A rental firm at mountain parks and riverside trails wants a powered hip assist exoskeleton for older walkers and tired hikers. It is worn at the waist and pushes each thigh forward and back in step. Units go out daily to people who have never worn one. They are dropped, knelt on, put away wet and cleaned between hires. When switched off, the unit must not hold the leg. The wearer needs one stop control that works even if the electronics fail. Pads must come off for washing, and counter staff must be able to change batteries with one hand tool.

The firm already owns 25.2 V chargers with 5.5 × 2.1 mm barrel plugs, and shoulder harnesses with 40 mm webbing.

The maker builds small electromechanical aids. Assembly is by hand at benches, and tooling must pay back within three years.

| Need | Target or limit |
|---|---|
| Volume | 2,000 a year |
| Works cost | US$750 |
| Hip torque, each side | 6 N m rated, 12 N m for 1 s |
| Hip speed | 540°/s |
| Powered swing | 95° forward, 25° back |
| Free sideways swing | 25° out, 10° in |
| Mass with batteries | 2.7 kg |
| Width, standing | 550 mm at most |
| Waist, one size | 850 to 1,000 mm |
| Thigh | 390 to 460 mm |
| Battery supply | 22.2 V nominal |
| Level walking | 4 h, 11 W mean |
| Environment | outdoor, −10 to 45 °C, IP54 |
| Fingers at the hip's end stops | ISO 13857 |

# The design

**What the torque asks of the leg**

I push on the thigh 373 mm below the hip axis. There 6 N m is 16 N and 12 N m is 32 N, which a padded cuff can pass on. The worst case for the frame is mid-stride, with one hip driving forward and the other back at 12 N m each. The same 12 N m must also go into the waist, or the unit turns on the wearer instead of moving the leg.

**Main choices**

| Choice | Option | At the brief's limits | Verdict |
|---|---|---|---|
| Drive place | at the back, with cables | 12 N m on a 25 mm pulley radius is 480 N of cable pull, with friction and wear | no |
| | on each hip | fits within 550 mm | chosen |
| Gearing | none | 6 / 0.19 N m/A = 32 A, against 3.3 A geared | no |
| | 50:1 strain wave | rotor inertia felt at the leg is 25 times that at 10:1; two costly sets | no |
| | 10:1 planetary | the leg can turn the motor | chosen |
| Hip-to-hip frame | plain tube of the same outline, 1.2 mm wall, slit open | 3 × 12,000 / (66 × 1.2²) = 379 MPa in torsion | no |
| | solid 9.6 × 26 bar | about 170 g heavier | no |
| | closed extrusion, 1.2 mm wall | 12,000 / (2 × 208 × 1.2) = 24 MPa | chosen |

**The hip drive**

A flat outer-rotor motor gives 0.63 N m at 3.3 A. One planetary stage, with a 12-tooth sun and a 108-tooth ring, gives 1 + 108/12 = 10. At 95% efficiency that makes 0.63 × 10 × 0.95 = 6 N m. The 12 N m peak needs 6.6 A, and the bridge is rated for 8 A.

At peak each sun mesh carries 1,260 / (3 × 2.4) = 175 N on module 0.4 teeth 8 mm wide, so sun and planets are case-hardened. Each planet pin takes 12 / (3 × 0.012) = 333 N and is held at both ends.

The cuff sits well inboard of the drive, so its push also tips the output. The bearings are 19.9 mm apart. With the leg swung fully inward the lever shortens, so the peak push is 36 N, and it acts 183 mm from the 6806. That puts about 330 N on the 6803 and 370 N on the 6806. One bearing alone would have to resist that tipping by itself.

The output arm meets a rubber buffer at 110° forward and 30° back, and bare metal 2° later. A guard leaves a 5.7 mm slot, and the stops close 11 mm inside its rim. The liner opposite has a brim that stands as far out, as the band's outline alone would give 9.9 mm, and 10 are needed.

**Reaction into the waist**

A plate in each belt wing carries the torque up to the tightened band. Its two screws are 41 mm apart and take 12 / 0.041 = 290 N each. The plate must bend inward with a small waist and spring back. I estimate 186 MPa in glass-epoxy at 25 mm, against about 310 MPa at break; repeated bending is to be tested. Aluminium is about three times as stiff and would stay bent.

The band has no width setting, since a sliding joint would break the closed frame. Straps take up the difference. The gap between hip pads is 328 mm, which passes a round waist of π × 328 = 1,030 mm. But waists are wider than deep, and one of 1,000 mm fits only if it is 2 × 1,000 / π − 328 = 309 mm deep. The frame must grow wider, within the 58 mm left to 550.

**From hip to thigh**

A sideways hinge 76 mm below the hip axis lets the leg move out. At 36 N its two bronze bushings, 20 mm apart, see about 570 N each, or 12 MPa on 6 × 8 mm.

The strut winds from the side of the thigh to its front. About 175 mm below the hinge it is some 38 × 5 mm and turned 31°. Taken as an ellipse, it sees 36 × 122 × sin 31° / 93 = 24 MPa in bending across the thin way, and about 15 MPa of shear from twist. Together that is some 35 MPa against a yield of 240 MPa, so there is margin for knocks. Milled from solid, over nine tenths of each block would end as chips. At 2,000 a year of each hand, the cost aim favours forging.

**Power, heat and stop**

Two six-cell packs of 1.1 Ah suit the chargers' voltage and hold 49 Wh. Level walking is estimated at 10.4 W, so 46 usable Wh last 4.4 h.

One rocker switch opens the supply and also releases a separate line that makes both motor bridges let go. There is no brake.

At a steady 6 N m the copper makes about 13 W. With an estimated 0.41 W/K to the air, the case rises 32 K. Gap pads and an aluminium cup spread that heat over the outer cap, and a thermistor cuts the assist back. On a 45 °C day the case would reach 77 °C, so the cut-back must be set by what skin can bear on the cap and on the metal leg arm (ISO 13732-1), and that setting found by test.

Each drive's loom and the control wires lie in clips on top of the frame. No cable crosses a joint.

**Materials and processes**

| Pieces | Material | Process, and what it asks |
|---|---|---|
| Band covers, liners, hip caps | PC-ABS | moulded; draft, cored bosses |
| Battery case, lid, bay | PC-ABS V0 | moulded; same on both sides |
| Thigh shell, stop guard | PA6-GF30 | moulded |
| Waist rod | 6063-T6 | extruded, bent soft, aged, drilled |
| Hip brackets | 7075-T6 | laser cut, countersunk |
| Centre and stop plates | 6061-T6 | laser cut, drilled, tapped |
| Gear case, stator seat, motor lid, rotor hub | 6061-T6 | turned, milled |
| Carrier and cap | 7075-T6 | turned; pin holes in one set-up |
| Sun, planets | 16MnCr5 | hobbed, carbonitrided, ground |
| Ring gear | 42CrMo4 | turned, broached |
| Output arm | 7075-T6 | sawn from extrusion, milled |
| Struts | 6061-T6 | forged, milled at both ends |
| Hinge pin | 420 stainless | turned, hardened, ground |
| Wing plates | G10 | routed |
| Buffers; gaskets | NBR; foam | die cut |
| Belt, pads, straps | fabric, foam | die cut or hot cut, sewn |

Motors, bearings, seals, encoders, packs, switches and buckles are bought.

**Assembly and service**

Rod, centre plate and brackets are screwed together first. Each drive is built on the bench and bolted on complete. Then come the main board, arm liners and shells, rear liner, and the rear cover with its battery bays. Legs, belt and batteries go on last.

Each battery drops out downward after two screws. Thigh, hip and lumbar pads peel off. With the lumbar pad off, holes in the belt give a driver access to the rear cover's inner screws.

**Check against the brief**

| Target | Verdict |
|---|---|
| 2,000 a year | tooling payback not costed |
| US$750 | not costed; served by one planetary stage, forged struts, and drives, battery cases and cuffs common to both sides |
| 6 and 12 N m | 6 N m not shown: the sum comes to just under it, on an assumed 95% and without the seal's drag, so the current it takes must be measured; 12 N m met by calculation, but only at low leg speed, as each drive is held to 4 A from the supply; heat to be tested |
| 540°/s | reached only unloaded, an estimated 550 at 22.2 V; missed at rated torque, and near empty, about 445 unloaded at 18 V. The motor needs fewer turns; how few, and the larger bridge and supply current they ask for, must be worked out |
| Swing 95° / 25° | met, 110° / 30° |
| Sideways 25° / 10° | met, 30° / 15°, but even 10° inward needs the other leg out of the way, or the cuffs touch |
| 2.7 kg | missed; the pieces add up to about 3.1 kg, and leaving out a pack would save only 0.14 kg and halve the walking time. Can the firm accept 0.4 kg more? |
| 550 mm width | met, 492 mm over the caps |
| Waist, thigh | waist missed: laid out for 800–1,030 mm if round, but oval waists near 1,000 mm need the wider frame; thigh to be tested, laid out for 350–510 mm |
| 22.2 V, existing chargers | supply, plug and charging voltage met; the packs charge at 0.55 A, and a switching limiter in each charging line, on the main board, holds the current there, lest a pack catch fire; to be tested with the firm's chargers |
| 4 h, 11 W | 4.4 h and 10.4 W by estimate, to be tested, also with cold and with worn packs, which hold less; pushes that peak at 6 N m, as on stairs, empty the packs in about 1.7 h |
| −10 to 45 °C | to be tested; on the hottest days assist is cut back, so a steady 6 N m isn't held. Either the caps must shed more heat, or the firm must say how much less will do |
| IP54 | to be tested; the foam seals are meant for splashes, and dust is the doubt |
| ISO 13857 at the stops | met on drawn sizes, with little to spare: a 5.7 mm slot against 6, and 11 mm of depth against 10; moulded parts to be measured |
| Free leg when off | no brake; drag to be tested |
| Independent stop | two channels, but one contact and one pair of wires work both, so a welded contact or a crushed pair would defeat the stop. It needs a two-pole switch with separate wires; to be tested |
| Harness | the hip tabs' 47 mm slots take the webbing. A caught strap could trip the wearer, and on the front of the barrel the leg arm would pass 1 mm from a tab beyond about 90° forward. So the tabs sit 36 mm further up the band's front slope, where the arm stays 8 mm clear of them even at its last stop. To be tested with slack straps, as are the back, which takes a hook, and the wearer's view of the lights past the left strap |
| Washing | met for the pads; the belt lining is sewn in, and comes off only with the belt, by eight screws. Can the firm clean it in place? |
| Battery change | met, one hex key |
| Drops, kneeling, wet storage, first-time wearers | to be tested |

The model that follows doesn't yet have the new winding with its larger bridge, the wider frame, the two-pole stop or the heat setting. Please hire out no unit until the heat setting and the two-pole stop are in and the charging limiters are tested; the winding must be in before 540°/s is promised.

design.py (build123d, millimetres) builds the pieces and their assembly, and ends with product, the parts list, where each made piece names the folder of its shop programs. Its other words: bodies: what moves as one, the first standing still; joins: how the copies of a body hold; joints: a tree, each at 0 in the pose drawn; stops: copies that meet at the end of a range; couples: gears, screws, belts and cables; cables: drawn only; order: each copy with the way it comes from, and how far; show: about six seconds of the product at work; stands: false if it is held, hung or bolted down; mounted: what a wall, door or bench holds; yearly: how many are made in a year; spec: the ratings, loads, sizes and flows of such a product; drives: what moves each axis; tools: tool points with their payload; tolerances: datums, sizes and fits that matter, by piece. Part 1 of 4:

FILE: design.py
"""Hip assist exoskeleton: a rear band on a waist belt, a geared drive at each hip, and a strut to a cuff on each thigh.

x is forward, -y the wearer's right. Band and belt pieces have their origin midway between the hips, drive pieces on
the hip axis in the output flange (z outward), struts on their hinge, and cuff pieces on the shell's pivot.
"""
from functools import cache
from math import acos, asin, atan, cos, degrees, hypot, pi, radians, sin, tan

from build123d import *


RIGHT, LEFT = -1, 1
SIDES = (RIGHT, LEFT)
UP, DOWN = (Align.CENTER, Align.CENTER, Align.MIN), (Align.CENTER, Align.CENTER, Align.MAX)


def sind(angle):
    return sin(radians(angle))


def cosd(angle):
    return cos(radians(angle))


def tand(angle):
    return tan(radians(angle))


def polar(radius, angle):
    return radius * cosd(angle), radius * sind(angle)


class Trail:
    """A run of straights and arcs in plan. A leg is a length or (radius, degrees); turns and offsets count to the left."""

    def __init__(self, start, heading, *legs):
        self.legs, self.length, point = [], 0, Vector(start)
        for leg in legs:
            radius, turn = leg if isinstance(leg, tuple) else (0, 0)
            run = radius * radians(abs(turn)) if turn else leg
            self.legs.append((self.length, run, point, heading, turn))
            self.length += run
            point, heading = self.at(self.length), heading + turn

    def leg_at(self, s):
        return [leg for leg in self.legs if leg[0] <= max(s, 0)][-1]

    def heading(self, s):
        begin, run, _, heading, turn = self.leg_at(s)
        return heading + turn * (s - begin) / run

    def at(self, s, offset=0, z=0):
        begin, run, point, heading, turn = self.leg_at(s)
        swept = turn * (s - begin) / run
        chord = 2 * run / radians(turn) * sind(swept / 2) if turn else s - begin
        return point + Vector(polar(chord, heading + swept / 2)) + Vector(*polar(offset, heading + swept + 90), z)

    def edges(self, offset, first=0, last=None):
        last = self.length if last is None else last
        stations = [first, *(leg[0] for leg in self.legs if first + 1e-6 < leg[0] < last - 1e-6), last]
        runs = [(self.at(a, offset), self.at((a + b) / 2, offset), self.at(b, offset), self.leg_at((a + b) / 2)[4]) for a, b in zip(stations, stations[1:])]
        return [Edge.make_three_point_arc(a, mid, b) if turn else Edge.make_line(a, b) for a, mid, b, turn in runs]

    def strip(self, near, far, first=0, last=None):
        """The face between two offsets."""
        last = self.length if last is None else last
        ends = [Edge.make_line(self.at(s, near), self.at(s, far)) for s in (first, last)]
        return Face(Wire([*self.edges(near, first, last), *self.edges(far, first, last), *ends]))

    def inside(self, offset):
        """The face within an offset, closed across the two ends."""
        return Face(Wire([*self.edges(offset), Edge.make_line(self.at(self.length, offset), self.at(0, offset))]))

    def across(self, s, offset=0, z=0):
        """The upright plane square to the trail: x to the left, y up, z onward."""
        return Plane(self.at(s, offset, z), x_dir=Vector(polar(1, self.heading(s) + 90)), z_dir=Vector(polar(1, self.heading(s))))

    def along(self, s, offset=0, z=0):
        """The upright plane tangent to the trail: x onward, y up, z to the right."""
        return Plane(self.at(s, offset, z), x_dir=Vector(polar(1, self.heading(s))), z_dir=Vector(polar(1, self.heading(s) - 90)))


# ---- Axes
FLANGE_Y = 184                       # the drives' output flanges, from the middle
HINGE_DROP, HINGE_OUT = 76, 7        # sideways hinge, from the hip axis and the flange
PIVOT_X, PIVOT_Y, PIVOT_DROP = 103, 85, 373
FLEXION, EXTENSION = 110, 30
ABDUCTION, ADDUCTION, TILT = 30, 15, 20
CLOCK = 90 + (FLEXION - EXTENSION) / 2   # the drive's x axis points away from the middle of the swing

# ---- Band
WALL, LINER_T, EDGE_R = 1.8, 2, 5
SEAM_GAP, LINER_GAP, GASKET_T = 1, 0.7, 1.5  # room for the frame's wind-up, closed by foam
BAND_REAR, BAND_Y, BAND_T = -158, 228, 43
BAND_TOP, BAND_BOTTOM, BARREL_R = 101, 47.5, 39
BAND_MIDDLE = (BAND_TOP + BAND_BOTTOM) / 2
TOP_SLOPE, TOP_BLEND, BOTTOM_SLOPE, BOTTOM_BLEND = 45, 78, 64, 42
BACK_R, BACK_TURN, CORNER_R, SEAM_TURN = 320, 21, 100, 32
ARM_DRAFT = 1.2
REAR_DRAFT = degrees(atan(tand(ARM_DRAFT) * tand(SEAM_TURN)))  # the drafted walls meet flush at the seam
BACK_FLAT = BAND_Y - BACK_R * sind(BACK_TURN) - CORNER_R * (1 - sind(BACK_TURN))
CORNER_X = BAND_REAR + BACK_R * (1 - cosd(BACK_TURN)) + CORNER_R * cosd(BACK_TURN)
BAND_FRONT = 160                     # the plan runs on past the drives
BAND_LEGS = (BAND_FRONT - CORNER_X, (CORNER_R, 90 - BACK_TURN), (BACK_R, BACK_TURN))
BAND = Trail((BAND_FRONT, BAND_Y), 180, *BAND_LEGS, 2 * BACK_FLAT, *BAND_LEGS[::-1])  # outer face, left hip to right
SEAM = BAND.length / 2 + BACK_FLAT + BACK_R * radians(BACK_TURN) + CORNER_R * radians(SEAM_TURN - BACK_TURN)
LINER_SEAM_Y = -BAND.at(SEAM, BAND_T).Y
RIM = BAND_T - LINER_T
LIP_H, LIP_T, LIP_PLAY, TAPE_T = 2, 1.3, 0.7, 1  # sponge tape round the liners' lips is squeezed by 30%
ARM_SCREWS, ARM_SCREW_Y = ((-30, 38), (-52, 86), (-80, 86)), 207   # x, z
BARREL_SCREW = polar(35.3, CLOCK + 180)  # it shuts the seam in front of the drive
BARREL_PILOT_L, BARREL_CORE = 7, (2.6, 24)   # its boss is cored out from under the cap as well, so that it leaves no sink mark
REAR_SCREW, FRAME_SCREW_Y = (151, 90, -120), 44  # y, z, x; the inner pair goes through the waist rod
BOSS_D, BOSS_PILOT, BOSS_DRAFT, WELL_D, WELL_WALL, WELL_HOLE = 5.8, 2.45, 0.6, 6.2, 1.4, 3.2
CAP_R, CAP_NOSE_R, CAP_NOSE_AT, CAP_ANGLE = 37.5, 17.5, 35, 125
CAP_Y, CAP_SINK, CAP_DRAFT, CAP_EDGE_R, CAP_WALL = 246, 0.8, 4, 6, 1.5
SPREADER_T, SPREADER_PLAY, SPREADER_RIM = 0.46, 0.2, 1.5   # an aluminium cup in the cap spreads the motor's heat over its outer face
LID_PAD, LID_PAD_Z, LID_PAD_ANGLES = (26, 6, 3), 3.8, (110, -110)   # gap pads, squeezed by 8 to 22%, lead it there from the motor's lid
CAP_RIB, CAP_RIB_GAP = (1.2, 9), 0.3  # three ribs pass a knock on to the drive's screws
SMALL_BOSS_D, SMALL_PILOT, SMALL_HOLE, SMALL_SINK = 4.2, 1.75, 2.4, 4.6  # for 2.2 mm tapping screws
WINDOW = (33, 13, 31)                # it passes over the wired drive: radius, the nose's radius and place
TAB_L, TAB_H, TAB_SLOT, TAB_GAP = 54, 9.5, (47, 3.4), 0.2
TAB_T, TAB_AT = 8, 36                # so far up the front slope, the harness's straps stay clear of the output arm
SWITCH_AT, SWITCH_Y, SWITCH_HOLE = 34, 209, (13.6, 8.6)
BUTTON_AT, BUTTON_HOLE = 65, 8.1
GUIDE_AT, GUIDE_Y, GUIDE_HOLE = 39, 211, (30, 11)
GUIDE_DEPTH, GUIDE_SCREW_X, LIGHT_PITCH = 6, 11.5, 4.4
SOCKET_AT, SOCKET_HOLE = (-119, 159), 8.2
BATTERY_AT, BATTERY_TURN = (-135, 97), 9
BATTERY_L, BATTERY_W, BATTERY_H, BATTERY_WALL, BATTERY_R, BATTERY_FLOOR = 90, 20.5, 47.5, 0.95, 3, 1.6
BATTERY_RIM, BATTERY_EAR, BATTERY_EAR_W, EAR_BOSS_D = 2.5, 51, 9.6, 6
BATTERY_LID_T, BATTERY_LEAD_IN, BATTERY_LIP, PIN_SLOT = 1.5, 1.2, (1, 1.2), (17, 4.5)
BAY_PLAY, BAY_LEAD_IN, BAY_GAP, BAY_GASKET_T = 0.3, 0.5, 1, 1.5  # the gasket is squeezed by a third between flange and band
BAY_WALL, BAY_SPIGOT, BAY_SPIGOT_PLAY = 1, (6.5, 0.8), 0.1       # a closed bay guides each battery, and keeps it from the wiring
INSERT_HOLE, INSERT_L, INSERT_DEPTH, INSERT_BOSS_D = 4, 5, 6, 9  # heat-set insert M3: its knurl melts into the hole
OPENING_Z = 45.3
PACK = (85, 15.2, 46)                # its pocket leaves the cells 1.6 or more to swell
CONTACT, CONTACT_FLANGE, CONTACT_PLAY = (20, 8, 3), (23, 11, 1), 0.2
BAY_FOOT, BAY_ROOF = BAY_GAP + WALL, BATTERY_H + BATTERY_LID_T + BAY_PLAY + CONTACT_FLANGE[2]
INSERT_Z = BAY_FOOT - BAY_SPIGOT[1]

# ---- Frame
PLATE_T, ROD_T, ROD_H, ROD_Z = 3.42, 9.6, 26, 64.5
ROD_WALL, ROD_WEB, ROD_CORNER = 1.2, 6, 1.2  # a closed section carries the hips' opposed torques; its web takes the threads
PLATE_X = BAND_REAR + RIM            # front face of the centre plate
PLATE_W, PLATE_BOTTOM, PLATE_TOP, PLATE_WINDOW, PLATE_WINDOW_Z = 46, 57.5, 97.5, (32, 13), 79
BRACKET_Y = BAND_Y - RIM             # inner face of the hip bracket
ROD_X, ROD_Y = PLATE_X - PLATE_T - ROD_T / 2, BRACKET_Y + PLATE_T + ROD_T / 2
ROD_R, ROD_BACK, ROD_BAY, ROD_END_X = 40, 47, 68, -26.5   # it runs straight along each battery
ROD_KINKS = Trail((ROD_X, 0), -90, ROD_BACK, (ROD_R, BATTERY_TURN), ROD_BAY, (ROD_R, BACK_TURN - BATTERY_TURN))
ROD_KNEE = ROD_KINKS.at(ROD_KINKS.length)
ROD_RUN = (ROD_Y + ROD_KNEE.Y - ROD_R * (1 - sind(BACK_TURN))) / cosd(BACK_TURN)
ROD_SIDE = ((ROD_R, BATTERY_TURN), ROD_BAY, (ROD_R, BACK_TURN - BATTERY_TURN), ROD_RUN, (ROD_R, 90 - BACK_TURN),
            ROD_END_X - ROD_KNEE.X - ROD_RUN * sind(BACK_TURN) - ROD_R * cosd(BACK_TURN))
ROD_LEGS = (*ROD_SIDE[::-1], 2 * ROD_BACK, *ROD_SIDE)
ROD = Trail((ROD_END_X, ROD_Y), 180, *ROD_LEGS)   # left hip to right
ROD_PLATE_SCREW, ROD_BRACKET_SCREWS = 8, (-53, -42, -31)
CLIP, CLIP_ROOM, CLIP_WALL, CLIP_RUNS = (8, 10), (5.6, 3.6), 0.8, (74, 112, 156)   # clips on the rod's top hold the loom and the controls' wires
BELT_SCREWS = [(y, z) for z in (ROD_Z, 92) for y in (-18, 18)]   # the lower pair goes into the rod
SPACER, BELT_SPACER_L, SPACER_HOLE = (3.2, 6), 3, 6.4   # the belt's screws clamp through spacers, not through cloth and plastic
BOARD_T, MAIN_BOARD, MAIN_Z, STANDOFF_L, STANDOFF_D, BOARD_SPACER_L = 1.6, (78, 45), 75, 14, 4.2, 1
ROD_HOLES, STANDOFF_AT = [(way * 25, ROD_Z - MAIN_Z) for way in SIDES], (0, 18)
MAIN_HOLES = (*ROD_HOLES, STANDOFF_AT)
BATTERY_PLUG, DRIVE_PLUG, CHARGE_PLUG, SIGNAL_PLUG, BUTTON_PLUG = (16, 16.5), (34, 4.5), (34, -10), (25, -18), (-15, -13.5)  # on the main board, x to the right
LINER_SCREWS = ((-16, 46), (-39, 23))
BRACKET_R, BRACKET_TAIL, BRACKET_TAIL_H, BRACKET_HOLE = 31, (-60, -23), 15, 17
NOSE_GASKET_T, NOSE_GASKET_SEAT, NOSE_GASKET_HUG, NOSE_GASKET_LOBE = 1, 0.6, 0.4, 7   # between liner and bracket, stretched round the drive's nose and the stop bushes

# ---- Drive
MODULE, SUN_TEETH, PLANET_TEETH, RING_TEETH, SHIFT, PRESSURE = 0.4, 12, 48, 108, 0.3, 20
BACKLASH, TOOTH_CASE = 0.02, 0.08    # off each gear's teeth, so 0.1 module a mesh; a hard case of 0.2 module leaves them a tough core
SUN_TOPPING = 0.02                   # off the sun's tips, which keep a land of 0.45 module
PLANET_R, PLANET_ANGLES = MODULE * (SUN_TEETH + PLANET_TEETH) / 2, (30, 150, 270)
GEAR_Z, GEAR_W, GEAR_PLAY = 16.5, 8, 0.2
GEAR_TOP = GEAR_Z + GEAR_W
BOND_GAP = 0.02                      # of what slides on and is held by retaining compound
RING_D, KEY_D, KEY_R, KEY_PLAY = 49, 4, 25.4, 0.05  # the ring slides in over a round key
OUTPUT_BEARING, CAP_BEARING, SUN_BEARING = (30, 42, 7), (17, 26, 5), (4, 9, 4)  # 6806, 6803, 684
NEEDLES, SEAL = (4, 8, 8), (30, 37, 4)   # HK0408, in a bore of 8 N6 and on a pin of 4 h5; shaft seal
JOURNAL_PRESS, SEAT_PRESS, NEEDLE_PRESS = 0.005, 0.01, 0.012   # each ball bearing is pressed by one ring only, and slides by the other
(OUTPUT_JOURNAL, OUTPUT_SEAT), (CAP_JOURNAL, CAP_SEAT), (SUN_JOURNAL, SUN_SEAT) = (
    (bore + JOURNAL_PRESS, outside + BOND_GAP) for bore, outside, _ in (OUTPUT_BEARING, CAP_BEARING, SUN_BEARING))
UPPER_SUN_SEAT, PLANET_BORE = SUN_BEARING[1] - SEAT_PRESS, NEEDLES[1] - NEEDLE_PRESS
BEARING_Z, CAP_BEARING_Z, SEAL_Z, END_PLAY = 7.6, 28.5, 2.6, 0.2
SEAL_TRACK, SEAL_LEAD_IN = 29.95, (27.4, 20)   # DIN 3760: h11, and the diameter and angle of the lead-in
NOSE_D, NOSE_Z, MOUNT_Z = 41, 1.3, BRACKET_Y + PLATE_T - FLANGE_Y
CASE_D, CASE_TOP, FLANGE_D, FLANGE_FLAT, CASE_FLANGE_T = 57.6, 26.8, 72.4, 32.6, 2.5
MOUNT_R, MOUNT_ANGLES, STOP_ANGLES = 25.5, (0, 90, 135, 180, 225, 270), (45, -45)
FLUTE_R, FLUTE_ANGLES = 8, [22.5 + 45 * k for k in range(8)]
FLUTES = ((31, 15), (34.3, 23.5))    # their centres' radius and their top: deep round the bearing, shallow round the ring gear
LID_SCREW_R, SCREW_ANGLES = 33.8, range(30, 360, 60)
SEAT_TOP, WEB_Z, WEB_TOP, POST_BORE, KEYWAY = 28.3, 28.2, 29.7, 31, (4.5, 14.8)  # the keyway: its width, and where it begins
STATOR_BORE, STATOR_D, STATOR_Z, STACK, COIL_END, SLOTS, POLES = 34, 56, 32.5, 12, 1.8, 36, 42
ROTOR_D, ROTOR_BORE, ROTOR_Z, ROTOR_TOP = 61.4, 58.9, 32, 48.5
HUB_D, HUB_Z, HUB_NOSE_D, HUB_HOLES = 10, 36.6, 6.8, (18.5, 15)
HUB_PILOT, HUB_FLANGE_T = 1.5, 0.9   # the magnet ring is centred on the hub's rim, and seats on its flange
HUB_BORE, HUB_FLAT = SUN_BEARING[0], 1.6  # the hub slides on, driving by its flat: no press load passes the small bearings
MAGNET_D, MAGNET_H, MAGNET_Z = 6, 2.5, 48.5
ENCODER_RING, ENCODER_Z, ENCODER_TOP = (13, 17, 2.5), 34.9, 39.5   # the hip's own angle: a ring on the carrier cap, a head in the stator's post
LID_D, LID_BORE, LID_FLANGE_T, LID_ROOF, LID_ROOF_T, LID_TOP, LID_RECESS, LID_HOLE = 64.6, 62.4, 4.5, 50, 1.2, 53.8, 52, 18
LID_POCKET_R, LID_POCKET_AT, LID_POCKET_ANGLES = 20, 10.7, (0, 120, 240)   # they widen the recess between the board's screws
LEAD_NOTCH, LEAD_SLOT, LEAD_CHANNEL, GROMMET_T, LEAD_RISER = (13, 4), (9, 1.4), 23, 2, 35
DRIVE_BOARD_D, DRIVE_BOARD_R, DRIVE_BOARD_ANGLES = 63, 28.3, (60, 180, 300)
LOOM_PLUG, MOTOR_PLUG, ENCODER_PLUG, THERMISTOR_PLUG = (20, -9.6), (20, 7.6), (18.3, 18.2), (11.8, 18.2)  # on the drive board
BRIDGE_AT, HEAT_PAD = (9.5, 8.6), (10, 10, 3)
CARRIER_D, CARRIER_FLOOR, CARRIER_TOP, CARRIER_CAP_T = 40, GEAR_Z - GEAR_PLAY, GEAR_TOP + GEAR_PLAY, 3
CAP_PILOT_D, CAP_PILOT_H, CAP_PILOT_PLAY = 37.5, 1.2, 0.02   # the cap is centred in a recess of the pillars
POCKET_R, PILLAR_R, PILLAR_ANGLES, CARRIER_HOLLOW = 10.2, 14.6, (90, 210, 330), (13, 9)
PIN_D, PIN_L, PIN_Z, PIN_PRESS, PIN_LEAD_IN = 4, 15.8, 11.5, 0.02, 0.3   # each planet's pin is a DIN 5402-3 roller, and its needles' inner race
PIN_PLAY = 0.1                       # the carrier alone places the pins; in the cap they find room, and are bedded in retaining compound
OUTPUT_R, OUTPUT_SCREWS, OUTPUT_DOWELS, DOWEL_L, DOWEL_PLAY = 10.5, (60, 120, 240, 300), (0, 180), 10, 0.03

# ---- Output arm, hip stops and sideways hinge
ARM_T, ARM_W, FORK_W, EAR_R = 4, 32, 45, 6.5
ARM_WAIST, ARM_SHOULDER, ARM_FLARE, ARM_KNEE, FORK_CORNER = 47, 59, 56, 63, 3.3
STOP_T, STOP_BORE_R, STOP_R, STOP_OVERRUN = 4.76, 19, 30, 2     # the arm meets a buffer, and 2 degrees later the plate itself
STOP_LUG_R, STOP_LUG, STOP_TOOTH = 41, (27, 45), 5.5            # a lug for each of the belt's screws: from and to, in degrees
BUFFER, BUFFER_T, BUFFER_DOVETAIL = (15.5, 21.5, 3.5), 4, 0.6   # from and to along the arm, and depth
STOP_HOLE, STOP_BUSH, STOP_SPIGOT = 6.5, (4.2, 6.4, 9), 2.1     # bushes take the shear off the stop plate's screws
STOP_GAP = LINER_T + 0.1             # the plate backs the liner against its gasket
STOP_Z = BRACKET_Y - FLANGE_Y - STOP_GAP - STOP_T               # its face toward the wearer
# A guard covers arm and stops. ISO 13857: the slot between it and the liner is under 6, and the stops close 10 or more inside its rim
GUARD_R, GUARD_T, GUARD_GAP, GUARD_CUT = STOP_R + 11, 2.2, 0.7, 23.5
GUARD_SCREW_R, GUARD_SCREW_ANGLES, GUARD_BOSS, GUARD_FOOT = 24.5, (19, -19), (9, 0.8), (31.5, 66, 4)   # a foot: radius, angle, diameter
GUARD_Z = -ARM_T - GUARD_GAP - GUARD_T
HINGE_D, HINGE_PLAY, BUSH_D, BUSH_L, BUSH_FLANGE, HINGE_END_PLAY = 6, 0.03, 8, 7, (12, 1), 0.4
HINGE_PIN_L = FORK_W + 0.4           # its screws tighten on the pin, and cannot draw the fork shut
KNUCKLE_W, KNUCKLE_T, KNUCKLE_FOOT, KNUCKLE_TOP, KNUCKLE_STEP, ROOF = 26, 13, 9, 8, 2, 16
LAND, TONGUE_T = (7, 13), 3          # from the pin, up and down the fork's back wall: where the knuckle's flats end the swing
FORK_GAP = KNUCKLE_W + 2 * BUSH_FLANGE[1] + HINGE_END_PLAY

# ---- Strut: level sections (z, x, y, length, thickness, turn, fullness) from the hinge down, on the right side
STRUT_END = (PIVOT_X, FLANGE_Y + HINGE_OUT - PIVOT_Y, HINGE_DROP - PIVOT_DROP)
STRUT_ROWS = (
    (16, 0, 0, 28, 15, 0, 1), (0, 0, 0, 28.5, 15.5, 0, 1), (-9, 0, 0, 28, 15, 0, 1), (-20, 0, 0, 27, 8.5, 0, 0.8),
    (-41, 0.5, 0, 27, 7, 0, 0.7), (-67, 3, 0, 27.5, 6.5, 0, 0.7), (-93, 10, 1, 29, 6, 2, 0.7), (-120, 23, 4, 32, 5.5, 8, 0.7),
    (-147, 42, 11, 36, 5, 17, 0.7), (-175, 63, 27, 38, 5, 31, 0.7), (-204, 83, 57, 42, 5.5, 49, 0.7), (-233, 98, 85, 36, 6.5, 60, 0.7),
    (-254, 106, 98, 29, 8, 72, 0.7), (-268, 109, 103, 27, 10, 83, 0.85), (-278, 109, 105, 27.5, 14, 89, 0.95),
    (-288, 105.5, 106, 29, 24.5, 90, 1), (-298, 105, 106, 29.5, 26.5, 90, 1), (-308, 105, 106, 29.5, 26.5, 90, 1))
STRUT_FLAT = 0.1                     # the share of each broad face that is flat
EYE_R, EYE_CORNER, EYE_NECK, EYE_BLEND, EYE_RISE, EYE_PAD = 9, 2.5, 1.5, 5, 24, 12
LUG_W, LUG_T, LUG_H, LUG_R, LUG_LEAD_IN, LUG_PLAY = 12, 3.2, 13, 1.5, 0.5, 0.4
LUG_LOBE = (-3.5, -13.5, -20)         # under the pivot: how far forward, its top and its bottom
CLEVIS_W, CLEVIS_FLOOR, CLEVIS_RISE, CLEVIS_CUTTER = LUG_W + LUG_PLAY, 7.5, 6, 63
PIVOT_D, PIVOT_SHOULDER, PIVOT_L, PIVOT_PLAY, LUG_HOLE = 5, 20, 26, 0.2, 5.2
EYE_W = 2 * (PIVOT_SHOULDER - PIVOT_PLAY) - CLEVIS_W   # the screw's shoulder seats on the inner ear, and its head stays free

# ---- Thigh cuff
SHELL_FRONT, SHELL_R, SHELL_T, SHELL_WRAP, WING_L = -13, 58, 2.2, 60, 29
SHELL_TOP, SHELL_BOTTOM, SHELL_CORNER = 23, -49, 14
SLOT_AT, SLOT_Z, SLOT_L, SLOT_W, SLOT_LEAN = 7, -15.5, 60, 6, 19
SLOT_BEVEL, SLOT_BEVEL_AT = 35, 0.4
HUMP, HUMP_Z, HUMP_X = (28, 22), -33, -4
PANEL, PANEL_AT, PANEL_H, PANEL_RIM = (21, 54), (31, -14), 1.2, 5.5
WEBBING_W, WEBBING_T, STRAP_Z, BAR_D, FOLD_R = 40, 1, -22, 3, 1.55
FOLD = FOLD_R + WEBBING_T / 2
BAR_AT, BUCKLE_SPAN, ADJUSTER_SPAN, BUCKLE_LEAN = 34.5, 44, 14, 11
SEWN_LAP, THIGH_TAIL, LOCK_AT = 60, 110, 10   # the free end sets the cuff to thighs of 350 to 510
SHELL_START = Vector(polar(SHELL_R, SHELL_WRAP)) + Vector(polar(WING_L, SHELL_WRAP + 90)) + (SHELL_FRONT - SHELL_R, 0)
SHELL = Trail(SHELL_START, SHELL_WRAP - 90, WING_L, (SHELL_R, -2 * SHELL_WRAP), WING_L)  # outer face, +y wing to -y wing
# The anchor strap lies in the shell's hollow, weaves out through each slot, turns round a buckle's bar and comes back under the wing on to itself
LAYER_PLAY, ANCHOR_KINK, WEAVE_ANGLE, WEAVE_OFF = 0.05, (15, 9), 60, 1.7
LAYER = WEBBING_T + LAYER_PLAY
ANCHOR_R, ANCHOR_OUT = SHELL_R - SHELL_T - WEBBING_T / 2 - LAYER_PLAY, WEBBING_T / 2 + LAYER_PLAY
ANCHOR_MIDDLE = Trail((SHELL_FRONT - SHELL_R + ANCHOR_R, 0), 90, (ANCHOR_R, SHELL_WRAP - ANCHOR_KINK[1]), 1.5 * WEBBING_T, ANCHOR_KINK)
ANCHOR_WING = Location(ANCHOR_MIDDLE.at(ANCHOR_MIDDLE.length), (0, 0, SHELL_WRAP + 90))   # x along the wing, y toward the leg
WING_ROOT = (ANCHOR_WING.inverse() * Pos(SHELL.at(WING_L, ANCHOR_OUT))).position
WEAVE_AT = WING_ROOT.X + SLOT_AT + (STRAP_Z - SLOT_Z) * tand(SLOT_LEAN) + WEAVE_OFF
WEAVE_LEGS = ((FOLD, -WEAVE_ANGLE), (-WING_ROOT.Y - 2 * FOLD * (1 - cosd(WEAVE_ANGLE))) / sind(WEAVE_ANGLE), (FOLD, WEAVE_ANGLE))
WEAVE = Trail((0, 0), 0, *WEAVE_LEGS)   # square to the slot
WEAVE_W = WEAVE.at(WEAVE.length).X
WEAVE_RISE, WEAVE_RUN = (WEAVE.length - WEAVE_W) * sind(SLOT_LEAN), WEAVE_W * cosd(SLOT_LEAN) + WEAVE.length * tand(SLOT_LEAN) * sind(SLOT_LEAN)
LOOP_R = (LAYER - WING_ROOT.Y) / 2
LOOP_AT = WING_ROOT.X + BAR_AT - (LOOP_R - FOLD)
LOOP_LEGS = ((LOOP_R, 180), LOOP_AT, (ANCHOR_KINK[0] - LAYER, -ANCHOR_KINK[1]), 1.5 * WEBBING_T)
LAP_RUN = SEWN_LAP - (WEAVE_AT - WEAVE_RUN / 2) - Trail((0, 0), 0, *LOOP_LEGS[2:]).length
ANCHOR_LOOP = Trail((LOOP_AT, WING_ROOT.Y), 0, *LOOP_LEGS, (ANCHOR_R - LAYER, -degrees(LAP_RUN / (ANCHOR_R - LAYER))))
BAR = SHELL.at(WING_L - BAR_AT, ANCHOR_OUT - LOOP_R)
THIGH_RUN, THIGH_TAIL_R = BUCKLE_SPAN - ADJUSTER_SPAN + 2 * WEBBING_T, BAR.Y + 2 * FOLD
THIGH_TAIL_WRAP = degrees((THIGH_TAIL - THIGH_RUN) / THIGH_TAIL_R)
THIGH_STRAP = Trail(                 # from its free end through the ladder lock, behind the thigh, and round the buckle's bar
    Vector(polar(THIGH_TAIL_R, 90 + THIGH_TAIL_WRAP)) + (BAR.X - ADJUSTER_SPAN - THIGH_RUN, -FOLD), THIGH_TAIL_WRAP,
    (THIGH_TAIL_R, -THIGH_TAIL_WRAP), THIGH_RUN, (FOLD, -180), THIGH_RUN, (BAR.Y, 180), 2 * WEBBING_T, (FOLD, 180), 2 * WEBBING_T,
    (BAR.Y - 2 * FOLD, -degrees(SEWN_LAP / BAR.Y)))
HOOK_T, THIGH_HOOK, THIGH_HOOK_Z = 1.5, (70, 20), 10   # hook-and-loop tape, both halves together
PAD_R, PAD_WRAP, PAD_T, PAD_TOP, PAD_BOTTOM, PAD_CORNER, LINING_T = SHELL_R - SHELL_T - HOOK_T, 87, 5, 29, -80, 19, 1
PAD_SEAM_ANGLE, PAD_SEAM = 60, (2.6, PAD_TOP - PAD_BOTTOM - 12)   # a seam, sunk in a slit of the foam, lets each end fold round the thigh

BELT_T, BELT_LINING_T, LUMBAR_T = 1, 5, 8
WING_SPACER, WING_SPACER_L = (4.3, 8), 6
BELT_Y = FLANGE_Y + STOP_Z - WING_SPACER_L + BELT_T
BELT_SIDE, BELT_FRONT_R, BELT_TOP, BELT_BOTTOM = 66, 140, 163, 79
BELT_BACK_R, BELT_TURN, BELT_RUN, BELT_HIP_R = 260, 23, 6, 55
BELT_WRAP, BIND_T, BIND_W = 44, 0.6, 6   # it ends so far round each front arc; the tape that binds its edges
BELT_REAR = BAND_REAR + BAND_T
BELT_BACK = BELT_Y - BELT_BACK_R * sind(BELT_TURN) - BELT_RUN * cosd(BELT_TURN) - BELT_HIP_R * (1 - sind(BELT_TURN))
BELT_HIP_X = BELT_REAR + BELT_BACK_R * (1 - cosd(BELT_TURN)) + BELT_RUN * sind(BELT_TURN) + BELT_HIP_R * cosd(BELT_TURN) + BELT_SIDE
BELT_FRONT = BELT_HIP_X + BELT_FRONT_R
BELT_LEGS = (BELT_Y - BELT_FRONT_R, (BELT_FRONT_R, 90), BELT_SIDE, (BELT_HIP_R, 90 - BELT_TURN), BELT_RUN, (BELT_BACK_R, BELT_TURN))
BELT = Trail((BELT_FRONT, 0), 90, *BELT_LEGS, 2 * BELT_BACK, *BELT_LEGS[::-1])  # outer face, front round to front
BELT_MID = BELT.length / 2
BELT_HIP = BELT.length - BELT_LEGS[0] - BELT_FRONT_R * pi / 2   # where the right front arc begins
BELT_HALF = BELT_HIP - BELT_MID + BELT_FRONT_R * radians(BELT_WRAP)
BELT_EDGE = ((0, 36), (75, 36), (120, 48), (213, -7), (262, 14), (281, 44), (303, 67), (363, 88))  # lower edge: way from the back, height
LUMBAR_EDGE = ((0, 42), (65, 42), (125, 100), (140, 100))
LUMBAR_HALF, LUMBAR_HOOK, LUMBAR_HOOK_AT = 120, (25, 60), (75, 120)
STIFFENER, STIFFENER_Z, STIFFENER_T, STIFFENER_HOLES = (64, 84), 94, 1.52, ((0, 78, 20), (-17, 116, 22), (17, 116, 22))
# A plate in each wing takes the drive's reaction up into the tightened band, by two screws 41 apart: 290 N each at 12 N m
# It is of glass-epoxy sheet, so that it bends in and out with the waist and springs back
WING, WING_T, WING_WINDOW_R, HIP_PAD_T = ((-41, -6, 6.5), (8, 35, 12), (20, 140, 10), (-20, 140, 10), (-41, 45, 40)), 1.52, 5, 5
WING_WINDOWS = (((-34, 19), (-9, 40), (-34, 54)), ((2, 43), (7, 82), (-27, 59)), ((-30, 66), (2, 87), (-20, 108)), ((8, 91), (13, 133), (-14, 133), (-18, 116)))
WING_R, WING_ANGLES, WING_HEAD_HOLE, HIP_HOOK, HIP_HOOK_AT = 35, (36, -36), 9, (25, 70), (-7, 90)
WING_SCREWS = [polar(WING_R, CLOCK + angle) for angle in WING_ANGLES]
ELASTIC_START, ELASTIC_Z, ELASTIC_W, ELASTIC_T = 84, 121, 72, 1.5
PULL_L, PULL_W, PULL_T, PULL_Z, PULL_DROOP, PULL_LAP, PULL_CORNER = 88, 50, 2, 107, 10, 16, 6
PULL_AT, PULL_HOOK = BELT_HIP + PULL_L / 2 + 4, (30, 38)
WAIST_Z, WAIST_BAR_Y = 122, 26
WAIST_R, WAIST_WRAP = BELT_FRONT_R + WEBBING_T / 2, 90 - BELT_WRAP + degrees(SEWN_LAP / BELT_FRONT_R)
WAIST_START = Vector(polar(WAIST_R, -WAIST_WRAP)) + (BELT_HIP_X, BELT_FRONT_R - BELT_Y)
WAIST_LEGS = ((WAIST_R, WAIST_WRAP), BELT_LEGS[0] - WAIST_BAR_Y, (FOLD, -180), BELT_LEGS[0] - WAIST_BAR_Y)
# Both straps run through ladder locks of the buckle; drawn right up, they bring the cloth's ends to it, which leaves under 800 inside the lining
TAIL_WRAP, TAIL_RUN, TAIL_L, TAIL_LEAN, TAIL_HEM = 38, 20, 180, 17, 10
LEFT_TAIL_WRAP = 24
WAIST_STRAP = Trail(WAIST_START, 90 - WAIST_WRAP, *WAIST_LEGS, (WAIST_R + 2 * FOLD, -LEFT_TAIL_WRAP), 2 * WEBBING_T, (FOLD, 180), TAIL_HEM)
CINCH_STRAP = Trail(WAIST_START, 90 - WAIST_WRAP, *WAIST_LEGS, (WAIST_R + 2 * FOLD, -TAIL_WRAP), TAIL_RUN)   # as far as its slanted fold
TAIL_CREASE = (90 + TAIL_LEAN) / 2
HANDLE_HALF, HANDLE_Z, NARROW_W = 72, 144.5, 25
BACK_SLOT, BACK_SLOT_Z = (34, 4), 118   # under the handle, for the harness's hook
HARNESS_LOOP = Trail((BELT_REAR - 1.5 * WEBBING_T, HANDLE_Z - 11), 90, 23.5, (10, 24), 44, (6, -180), 44)


# ======== Outlines, sections and places that several pieces share

def chamfered(*corners):
    """The (r, z) corners of a turned section; a third number is the chamfer at that corner."""
    points = []
    for before, (r, z, *size), after in zip(corners[-1:] + corners[:-1], corners, corners[1:] + corners[:1]):
        ways = [(Vector(other[:2]) - Vector(r, z)).normalized() for other in (before, after)] if size else []
        points += [(r + way.X * size[0], z + way.Y * size[0]) for way in ways] or [(r, z)]
    return points


def half_section(points):
    with BuildSketch(Plane.XZ) as section:
        Polygon(*points, align=None)
    return section.sketch


PITCH = {2.5: 0.45, 3: 0.5, 4: 0.7}
CLEARANCE = {2.5: 2.9, 3: 3.4, 4: 4.5}
COUNTERSINK = {3: 6.9, 4: 9.2}       # ISO 10642 heads, 0.1 under the face
BUTTON_HEAD = 0.55                   # ISO 7380: the head's height, in diameters
MOUNT_THREAD, STOP_THREAD, OUTPUT_THREAD, PILLAR_THREAD, HINGE_THREAD = 7.5, 7, 7.5, 6, 8.5


def drill_depth(d, thread):
    """Full-diameter depth of the tap drill under a blind thread."""
    return thread + 2 * PITCH[d]


def tapped(d, thread):
    """A blind tapped hole from z = 0 down, with its drill's point."""
    core, depth = (d - PITCH[d]) / 2, drill_depth(d, thread)
    with BuildPart() as hole:
        revolve(half_section([(0, 0), (d / 2, 0), (d / 2, -thread), (core, -thread), (core, -depth), (0, -depth - core / tand(59))]), Axis.Z)
    return hole.part


def tapered_post(d, length, draft):
    """A cone that widens from z = 0 up, or narrows at a negative draft."""
    return Solid.make_cone(d / 2, d / 2 + length * tand(draft), length)


def rounded_outline(*corners):
    """A polygon; a third number is the radius at that corner."""
    with BuildSketch() as outline:
        Polygon(*[corner[:2] for corner in corners], align=None)
        for x, y, radius in (corner for corner in corners if len(corner) == 3):
            fillet(outline.vertices().sort_by_distance((x, y, 0))[0], radius)
    return outline.sketch


def teardrop(radius, nose_radius, nose_at):
    """Two circles and their common tangents; the nose lies on +x."""
    turn = degrees(acos((radius - nose_radius) / nose_at))
    big = [Vector(polar(radius, way * turn)) for way in (1, -1)]
    small = [Vector(polar(nose_radius, way * turn)) + Vector(nose_at, 0) for way in (1, -1)]
    with BuildSketch() as outline:
        with BuildLine():
            ThreePointArc(big[0], (-radius, 0), big[1])
            Line(big[1], small[1])
            ThreePointArc(small[1], (nose_at + nose_radius, 0), small[0])
            Line(small[0], big[0])
        make_face()
    return outline.sketch


def stop_corner(roof, half, radius, angle):
    """Height of a rounded corner, half from its pin's axis, that meets the roof after turning by angle."""
    return (roof - radius - (half - radius) * sind(angle)) / cosd(angle) + radius


def hub_plane(side, y=FLANGE_Y, angle=None):
    """On the hip axis, z outward; y is up, or x points angle above forward."""
    x_dir = (-side, 0, 0) if angle is None else (cosd(angle), 0, sind(angle))
    return Plane((0, side * y, 0), x_dir=x_dir, z_dir=(0, side, 0))


def wall_plane(side, normal, along, y):
    """On an arm's straight wall, z out of it; normal is its angle above forward, along counts from the barrel."""
    reach = BARREL_R + (BAND_Y - y) * tand(ARM_DRAFT)
    out, onward = Vector(cosd(normal), 0, sind(normal)), Vector(-abs(sind(normal)), 0, abs(cosd(normal)))
    return Plane(out * reach + onward * along + (0, side * y, 0), x_dir=onward, z_dir=out + (0, side * tand(ARM_DRAFT), 0))


def rear_growth(x):
    """How far the rear cover's drafted walls stand beyond the arm's outline."""
    seam = BAND.at(SEAM)
    return (BAND_Y + seam.Y) * tand(ARM_DRAFT) + (x - seam.X) * tand(REAR_DRAFT)


def socket_plane(side):
    """On the band's underside, z out of it."""
    x, y = SOCKET_AT
    return Plane((x, side * y, BAND_BOTTOM - rear_growth(x)), x_dir=(1, 0, -tand(REAR_DRAFT)), z_dir=(-tand(REAR_DRAFT), 0, -1))


def battery_plane(side):
    """On the sealing face of the battery's flange, parallel to the band's drafted underside; x toward the hip."""
    (x, y), onward, up = BATTERY_AT, Vector(polar(1, side * (90 - BATTERY_TURN))), Vector(tand(REAR_DRAFT), 0, 1).normalized()
    return Plane((x, side * y, BAND_BOTTOM - rear_growth(x) - BAY_GAP), x_dir=onward - up * onward.dot(up), z_dir=up)


def rear_screw_planes(frame_x):
    """Where the rear cover's bosses, or its liner's wells, end: the inner pair at frame_x, on the waist rod."""
    return [Plane((x, side * y, z), z_dir=(1, 0, 0)) for y, z, x in ((FRAME_SCREW_Y, ROD_Z, frame_x), REAR_SCREW) for side in SIDES]


BATTERY_EARS = [(way * BATTERY_EAR, 0) for way in SIDES]
TOP_NORMAL, BOTTOM_NORMAL = 90 - TOP_SLOPE, 270 - BOTTOM_SLOPE
CONTROL_NORMAL = {RIGHT: BOTTOM_NORMAL, LEFT: TOP_NORMAL}
SWITCH_PLANE = wall_plane(RIGHT, BOTTOM_NORMAL, SWITCH_AT, SWITCH_Y)
BUTTON_PLANE = wall_plane(LEFT, TOP_NORMAL, BUTTON_AT, GUIDE_Y)
GUIDE_PLANE = wall_plane(LEFT, TOP_NORMAL, GUIDE_AT, GUIDE_Y)
ARM_SCREW_PLANES = [Plane((x, -ARM_SCREW_Y, z), z_dir=(0, 1, 0)) for x, z in ARM_SCREWS]  # z toward the wearer
BARREL_PLANE = Plane((BARREL_SCREW[0], -BRACKET_Y - LIP_H, BARREL_SCREW[1]), z_dir=(0, 1, 0))
BARREL_CORE_PLANE = BARREL_PLANE.offset(LIP_H - RIM)
REAR_BOSSES, REAR_WELLS = rear_screw_planes(ROD_X - ROD_T / 2), rear_screw_planes(ROD_X + ROD_T / 2)
CAP_PLANE = hub_plane(RIGHT, BAND_Y - CAP_SINK, CAP_ANGLE)
MOUNT_SCREWS, STOP_SCREWS = ([polar(MOUNT_R, CLOCK + angle) for angle in angles] for angles in (MOUNT_ANGLES, STOP_ANGLES))
PRISM_Y, PRISM_X = 140, -60          # where the drafted prisms of arm and rear begin


# ======== Band

def arm_outline(inset):
    """The arm from the side: level at the back, then drooping round the barrel."""
    radius, top, bottom, rear = BARREL_R - inset, BAND_TOP - inset, BAND_BOTTOM + inset, BAND_REAR - 10
    crest = ((radius - top * sind(TOP_NORMAL)) / cosd(TOP_NORMAL), top)
    hollow = ((radius - bottom * sind(BOTTOM_NORMAL)) / cosd(BOTTOM_NORMAL), bottom)
    with BuildSketch() as outline:
        with BuildLine():
            Polyline(polar(radius, TOP_NORMAL), crest, (rear, top), (rear, bottom), hollow, polar(radius, BOTTOM_NORMAL))
            ThreePointArc(polar(radius, BOTTOM_NORMAL), (0, -radius), polar(radius, TOP_NORMAL))
        make_face()
        fillet(outline.vertices().sort_by_distance(crest)[0], TOP_BLEND - inset)
        fillet(outline.vertices().sort_by_distance(hollow)[0], BOTTOM_BLEND + inset)
    return outline.sketch


@cache
def plan_prism(offset):
    """All that lies further inside the band's outer face than offset."""
    return Solid.extrude(Pos(0, 0, -200) * BAND.inside(offset), (0, 0, 450))


@cache
def arm_prism(inset, draft=ARM_DRAFT):
    with BuildPart() as prism:
        with BuildSketch(Plane.XZ.offset(PRISM_Y)):
            add(arm_outline(inset - (BAND_Y - PRISM_Y) * tand(draft)))
        extrude(amount=BAND_Y - PRISM_Y + 5, taper=draft)
    return prism.part


@cache
def rear_prism(inset, draft=REAR_DRAFT):
    with BuildPart() as prism:
        with BuildSketch(Plane.YZ.offset(PRISM_X)):
            with Locations((0, BAND_MIDDLE)):
                Rectangle(3 * BAND_Y, BAND_TOP - BAND_BOTTOM + 2 * (rear_growth(PRISM_X) * draft / REAR_DRAFT - inset))
        extrude(amount=BAND_REAR - PRISM_X - 5, taper=draft)
    return prism.part


@cache
def band_body(prism, inset):
    """The band's outer body (or, inset, its room): a drafted prism cut to the plan, with rounded edges."""
    with BuildPart() as body:
        add(prism(inset))
        add(plan_prism(inset), mode=Mode.INTERSECT)
        upright = [face for face in body.faces() if abs(face.normal_at().Z) < 1e-6]
        outer = [face for face in upright if face.normal_at().X + face.normal_at().Y < 0.9 or abs(face.normal_at().X + 1) < 0.95]
        ends = [edge for face in upright if face not in outer for edge in face.edges()]
        rims = [edge for face in outer for edge in face.edges()]
        fillet([edge for edge in rims if rims.count(edge) == 1 and edge not in ends], EDGE_R - inset)
    return body.part


def seam_plane(side, gap):
    """Radial plane between rear cover and arm shell, z toward the hip."""
    plane = BAND.across(SEAM if side == RIGHT else BAND.length - SEAM)
    return (plane if side == RIGHT else -plane).offset(gap)


def hollow_shell(prism, screw_planes):
    """The body less its room, open toward the wearer, with a cored boss for each screw."""
    with BuildPart() as room:
        add(band_body(prism, WALL))
        with Locations(*[-plane for plane in screw_planes]):
            add(tapered_post(BOSS_D, BAND_T, BOSS_DRAFT) - tapered_post(BOSS_PILOT, BAND_T, -BOSS_DRAFT), mode=Mode.SUBTRACT)
    with BuildPart() as shell:
        add(band_body(prism, 0))
        add(room.part, mode=Mode.SUBTRACT)
        add(plan_prism(RIM), mode=Mode.SUBTRACT)
    return shell.part


def liner_plate(prism, screw_planes):
    """The plate that closes a shell, with its locating lip and a well for each screw."""
    with BuildPart() as lip:
        add(prism(WALL + LIP_PLAY))
        add(prism(WALL + LIP_PLAY + LIP_T - RIM * tand(ARM_DRAFT), 0), mode=Mode.SUBTRACT)
        add(plan_prism(RIM - LIP_H), mode=Mode.INTERSECT)
    with BuildPart() as liner:
        add(prism(0))
        add(plan_prism(RIM), mode=Mode.INTERSECT)
        add(lip.part)
        with Locations(*screw_planes):
            add(tapered_post(WELL_D + 2 * WELL_WALL, BAND_T, BOSS_DRAFT))
            Cylinder(WELL_HOLE / 2, 2 * LINER_T, align=UP, mode=Mode.SUBTRACT)
            add(Pos(0, 0, LINER_T) * tapered_post(WELL_D, BAND_T, BOSS_DRAFT), mode=Mode.SUBTRACT)
        add(plan_prism(BAND_T), mode=Mode.SUBTRACT)
    return liner.part


def lip_tape(prism):
    """Sealing tape round a liner's lip, at its free thickness."""
    with BuildPart() as tape:
        add(prism(WALL + LIP_PLAY - TAPE_T))
        add(prism(WALL + LIP_PLAY), mode=Mode.SUBTRACT)
        add(plan_prism(RIM - LIP_H), mode=Mode.INTERSECT)
        add(plan_prism(RIM), mode=Mode.SUBTRACT)
    return tape.part


@cache
def make_rear_tape():
    """The upper strip."""
    with BuildPart() as tape:
        add(lip_tape(rear_prism))
        with Locations((0, 0, BAND_TOP)):
            Box(-4 * BAND_REAR, 2 * LINER_SEAM_Y - LINER_GAP, BAND_T, mode=Mode.INTERSECT)
    return tape.part


@cache
def make_right_arm_tape():
    with BuildPart() as tape:
        add(lip_tape(arm_prism))
        split(bisect_by=Plane.XZ.offset(LINER_SEAM_Y + LINER_GAP / 2), keep=Keep.TOP)
    return tape.part


def make_left_arm_tape():
    return mirrored(make_right_arm_tape())


def make_joint_tape():
    """Stuck on the rear liner's end, and squeezed by the arm liner's."""
    with BuildPart() as tape:
        Box(LINER_T, TAPE_T, BAND_TOP - BAND_BOTTOM + 2 * rear_growth(BAND.at(SEAM, RIM).X))
    return tape.part


def bay_outline(margin):
    """The battery case from below."""
    with BuildSketch() as outline:
        RectangleRounded(BATTERY_L + 2 * margin, BATTERY_W + 2 * margin, BATTERY_R + margin)
    return outline.sketch


def battery_flange():
    """With an ear at each end for a screw."""
    with BuildSketch() as flange:
        add(bay_outline(BATTERY_RIM))
        SlotCenterToCenter(2 * BATTERY_EAR, BATTERY_EAR_W)
    return flange.sketch


def make_bay_gasket():
    with BuildPart() as gasket:
        extrude(battery_flange() - bay_outline(BAY_PLAY), BAY_GASKET_T)
        with Locations(*BATTERY_EARS):
            Hole(EAR_BOSS_D / 2 + 0.1)
    return gasket.part


def rear_openings(side):
    """What is cut in the band's underside on one side: the battery bay with its lead-in, the holes for its spigots and the charging socket's."""
    underside = battery_plane(side).offset(BAY_GAP)
    mouth = underside * bay_outline(BAY_PLAY + BAY_LEAD_IN)
    with BuildPart() as openings:
        with BuildSketch(underside):
            add(bay_outline(BAY_PLAY))
            with Locations(*BATTERY_EARS):
                Circle((BAY_SPIGOT[0] + BAY_SPIGOT_PLAY) / 2)
        with BuildSketch(Plane.XY.offset(underside.origin.Z)):
            with Locations((SOCKET_AT[0], side * SOCKET_AT[1])):
                Circle(SOCKET_HOLE / 2)
        extrude(amount=2 * WALL, both=True, dir=(0, 0, 1))
        extrude(mouth, 2 * WALL, dir=(0, 0, -1))
        extrude(mouth, 2 * BAY_LEAD_IN, taper=45)
    return openings.part


@cache
def rear_shell():
    with BuildPart() as shell:
        add(hollow_shell(rear_prism, REAR_BOSSES))
        for side in SIDES:
            split(bisect_by=seam_plane(side, -SEAM_GAP / 2), keep=Keep.BOTTOM)
    return shell.part


def make_rear_cover():
    with BuildPart() as cover:
        add(rear_shell())
        for side in SIDES:
            add(rear_openings(side), mode=Mode.SUBTRACT)
    return cover.part


def make_rear_liner():
    with BuildPart() as liner:
        add(liner_plate(rear_prism, REAR_WELLS))
        Box(-4 * BAND_REAR, 2 * LINER_SEAM_Y - LINER_GAP, 4 * BAND_TOP, mode=Mode.INTERSECT)
        with Locations(*[Plane((BELT_REAR, y, z), z_dir=(1, 0, 0)) for y, z in BELT_SCREWS]):
            Hole(SPACER_HOLE / 2, 2 * LINER_T)
    return liner.part

@cache
def arm_shell():
    """The right arm's shell before its controls: the boss in the barrel, the cap's seat and the window for the drive."""
    with BuildPart() as boss:
        with BuildSketch(Plane.XZ.offset(BRACKET_Y + LIP_H)):
            SlotCenterPoint(Vector(BARREL_SCREW) + Vector(polar(WALL, CLOCK + 180)), BARREL_SCREW, SMALL_BOSS_D)
        extrude(amount=BAND_T, taper=-BOSS_DRAFT)
        add(band_body(arm_prism, WALL / 2), mode=Mode.INTERSECT)
    with BuildPart() as shell:
        add(hollow_shell(arm_prism, ARM_SCREW_PLANES))
        split(bisect_by=seam_plane(RIGHT, SEAM_GAP / 2), keep=Keep.TOP)
        add(boss.part)
        with Locations(-BARREL_PLANE):
            add(tapered_post(SMALL_PILOT, BARREL_PILOT_L, -BOSS_DRAFT / 2), mode=Mode.SUBTRACT)
        with Locations(BARREL_CORE_PLANE):
            add(tapered_post(*BARREL_CORE, -BOSS_DRAFT / 2), mode=Mode.SUBTRACT)
        with BuildSketch(CAP_PLANE):
            add(teardrop(CAP_R + 0.2, CAP_NOSE_R + 0.2, CAP_NOSE_AT))
        extrude(amount=2 * CAP_SINK, mode=Mode.SUBTRACT)
        with BuildSketch(CAP_PLANE):
            add(teardrop(*WINDOW))
        extrude(amount=-2 * WALL, mode=Mode.SUBTRACT)
    return shell.part


def control_openings(side):
    """Right: the power switch's cut-out. Left: the light guide's and the mode button's."""
    with BuildPart() as openings:
        if side == RIGHT:
            with BuildSketch(SWITCH_PLANE):
                Rectangle(*SWITCH_HOLE)
        else:
            with BuildSketch(GUIDE_PLANE):
                RectangleRounded(*GUIDE_HOLE, 2)
            with BuildSketch(BUTTON_PLANE):
                Circle(BUTTON_HOLE / 2)
        extrude(amount=WALL + 0.5, both=True, dir=(cosd(CONTROL_NORMAL[side]), 0, sind(CONTROL_NORMAL[side])))
    return openings.part


def make_right_arm_shell():
    with BuildPart() as shell:
        add(arm_shell())
        add(control_openings(RIGHT), mode=Mode.SUBTRACT)
    return shell.part


def make_left_arm_shell():
    with BuildPart() as shell:
        add(arm_shell())
        mirror(about=Plane.XZ, mode=Mode.REPLACE)
        add(control_openings(LEFT), mode=Mode.SUBTRACT)
    return shell.part


def nose_gasket_outline(margin=0):
    """Round the drive's nose and over the mounting screws, x forward and y up; a lobe passes each stop bush."""
    with BuildSketch() as outline:
        Circle(BRACKET_R - 0.5 + margin)
        with Locations(*STOP_SCREWS):
            Circle(NOSE_GASKET_LOBE + margin)
    return outline.sketch


NOSE_GASKET_HOLES = [((0, 0), NOSE_D - 2 * NOSE_GASKET_HUG), *((bush, STOP_BUSH[2] - 2 * NOSE_GASKET_HUG) for bush in STOP_SCREWS)]


def make_nose_gasket():
    with BuildPart() as gasket:
        extrude(nose_gasket_outline(), NOSE_GASKET_T)
        for at, d in NOSE_GASKET_HOLES:
            with Locations(at):
                Hole(d / 2)
    return gasket.part


@cache
def make_right_arm_liner():
    face = Plane.XZ.offset(BAND_Y - BAND_T)
    rim = BARREL_R + BAND_T * tand(ARM_DRAFT) + TAB_GAP
    with BuildPart() as liner:
        add(liner_plate(arm_prism, ARM_SCREW_PLANES))
        split(bisect_by=Plane.XZ.offset(LINER_SEAM_Y + LINER_GAP / 2), keep=Keep.TOP)
        with BuildSketch(face):  # brim, as far out as the stop guard's rim
            Circle(GUARD_R)
        extrude(amount=LINER_T)
        with BuildSketch(face):  # strap tab
            with Locations(Rot(0, 0, TOP_NORMAL) * Pos(rim + TAB_H / 2, TAB_AT)):
                RectangleRounded(TAB_H, TAB_L, 2)
                SlotOverall(*TAB_SLOT, rotation=90, mode=Mode.SUBTRACT)
        extrude(amount=TAB_T, taper=BOSS_DRAFT)
        with BuildSketch(face):  # its root
            with Locations(Rot(0, 0, TOP_NORMAL) * Pos(rim - 4, TAB_AT)):
                Rectangle(10, TAB_L - 8)
        extrude(amount=LINER_T - TAB_GAP)
        with BuildSketch(face):
            Circle(NOSE_D / 2 + 0.2)
            for bush in STOP_SCREWS:
                SlotCenterPoint(Vector(bush) / 2, bush, STOP_BUSH[2] + 0.4)
            with Locations(*LINER_SCREWS):
                Circle(CLEARANCE[3] / 2)
        extrude(amount=LINER_T, mode=Mode.SUBTRACT)
        extrude(face.offset(LINER_T) * nose_gasket_outline(0.3), -NOSE_GASKET_SEAT, mode=Mode.SUBTRACT)
        with Locations(BARREL_PLANE):
            add(tapered_post(SMALL_BOSS_D - 0.6, LIP_H + 0.1, BOSS_DRAFT))
        with Locations(BARREL_PLANE.offset(LIP_H + LINER_T)):  # the output arm swings over this screw
            CounterSinkHole(SMALL_HOLE / 2, SMALL_SINK / 2, 2 * (LIP_H + LINER_T), counter_sink_angle=90)
    return liner.part


def mirrored(part, plane=Plane.XZ):
    with BuildPart() as twin:
        add(part)
        mirror(about=plane, mode=Mode.REPLACE)
    return twin.part


def make_left_arm_liner():
    return mirrored(make_right_arm_liner())


def gasket_corners():
    """The band's wall at the seam: x inward, y up from the band's middle."""
    half = lambda offset: (BAND_TOP - BAND_BOTTOM) / 2 + rear_growth(BAND.at(SEAM, offset).X)
    run = lambda inset: [(RIM - 0.2, half(RIM) - inset), (inset, half(inset) - inset, EDGE_R - inset), (inset, inset - half(inset), EDGE_R - inset), (RIM - 0.2, inset - half(RIM))]
    return [*run(0.1), *run(WALL)[::-1]]


def make_seam_gasket():
    with BuildPart() as gasket:
        extrude(rounded_outline(*gasket_corners()), GASKET_T, dir=(0, 0, 1))
    return gasket.part


CAP_H = CAP_Y - BAND_Y + CAP_SINK
CAP_RIBS = [Rot(0, 0, angle) * Pos(DRIVE_BOARD_R, 0) for angle in DRIVE_BOARD_ANGLES]


def cap_body(inset, play=0):
    with BuildPart() as body:
        extrude(teardrop(CAP_R - inset - play, CAP_NOSE_R - inset - play, CAP_NOSE_AT), CAP_H - inset, taper=CAP_DRAFT)
        fillet(body.faces().sort_by(Axis.Z)[-1].edges(), CAP_EDGE_R - inset)
    return body.part


def make_hip_cap():
    """The teardrop anti-collision shell over the drive board."""
    screw_heads = FLANGE_Y + LID_TOP + BOARD_T + BUTTON_HEAD * 2.5 - BAND_Y + CAP_SINK
    with BuildPart() as room:
        add(cap_body(CAP_WALL))
        with BuildSketch(Plane.XY.offset(screw_heads + CAP_RIB_GAP)):
            with Locations(*CAP_RIBS):
                Rectangle(*CAP_RIB)
        extrude(amount=CAP_EDGE_R, taper=-BOSS_DRAFT, mode=Mode.SUBTRACT)
    with BuildPart() as cap:
        add(cap_body(0))
        add(room.part, mode=Mode.SUBTRACT)
    return cap.part


def spreader_windows():
    """They pass the cap's ribs."""
    with BuildSketch() as windows:
        with Locations(*CAP_RIBS):
            RectangleRounded(CAP_RIB[0] + 1.4, CAP_RIB[1] + 1.4, 0.6)
    return windows.sketch


def make_heat_spreader():
    """It lies on the cap's roof; heat-conducting glue fills the gap at its sides."""
    with BuildPart() as spreader:
        add(cap_body(CAP_WALL, SPREADER_PLAY))
        add(cap_body(CAP_WALL + SPREADER_T, SPREADER_PLAY), mode=Mode.SUBTRACT)
        split(bisect_by=Plane.XY.offset(SPREADER_RIM), keep=Keep.TOP)
        extrude(spreader_windows(), CAP_H, mode=Mode.SUBTRACT)
    return spreader.part


BATTERY_DRAFT = 0.5
BATTERY_TOP = -BATTERY_H * tand(BATTERY_DRAFT)   # as margins of the case's outline; the wall is thinnest at the mouth
BATTERY_MOUTH = BATTERY_TOP - BATTERY_WALL


def make_battery_case():
    """The same on both sides, and either way round."""
    with BuildPart() as case:
        extrude(battery_flange(), -BATTERY_FLOOR)
        fillet(case.faces().sort_by(Axis.Z)[0].edges(), 0.8)
        extrude(bay_outline(0), BATTERY_H, taper=BATTERY_DRAFT)
        extrude(Pos(0, 0, BATTERY_H) * bay_outline(BATTERY_MOUTH), -BATTERY_H, taper=BATTERY_DRAFT, mode=Mode.SUBTRACT)
        with Locations(*BATTERY_EARS):  # each ear bears on its insert, and so sets the gasket's squeeze
            Cylinder(EAR_BOSS_D / 2, INSERT_Z, align=UP)
            Hole(CLEARANCE[3] / 2, BATTERY_FLOOR + INSERT_Z)
    return case.part


def bay_body(margin, top):
    """Tapered like the battery's case, and margin larger."""
    with BuildPart() as body:
        extrude(Pos(0, 0, BAY_FOOT) * bay_outline(margin - BAY_FOOT * tand(BATTERY_DRAFT)), top - BAY_FOOT, taper=BATTERY_DRAFT)
    return body.part


def make_battery_bay():
    """It stands on the rear cover's floor by two spigots, and carries the battery's inserts and, in its roof, the contact."""
    with BuildPart() as bay:
        add(bay_body(BAY_PLAY + BAY_WALL, BAY_ROOF + BAY_WALL))
        fillet(bay.faces().sort_by(Axis.Z)[-1].edges(), BAY_WALL + 0.4)
        with BuildSketch(Plane.XY.offset(BAY_FOOT)):
            Rectangle(2 * BATTERY_EAR, INSERT_HOLE)
            with Locations(*BATTERY_EARS):
                Circle(INSERT_BOSS_D / 2)
        extrude(amount=INSERT_Z + INSERT_DEPTH + BAY_WALL - BAY_FOOT, taper=BOSS_DRAFT)
        add(bay_body(BAY_PLAY, BAY_ROOF), mode=Mode.SUBTRACT)
        with Locations(*[(*ear, INSERT_Z) for ear in BATTERY_EARS]):
            Cylinder(BAY_SPIGOT[0] / 2, BAY_SPIGOT[1], align=UP)
            Cylinder(INSERT_HOLE / 2, INSERT_DEPTH, align=UP, mode=Mode.SUBTRACT)
        with Locations((0, 0, BAY_ROOF)):
            Box(CONTACT[0] + CONTACT_PLAY, CONTACT[1] + CONTACT_PLAY, BAY_WALL, align=UP, mode=Mode.SUBTRACT)
    return bay.part
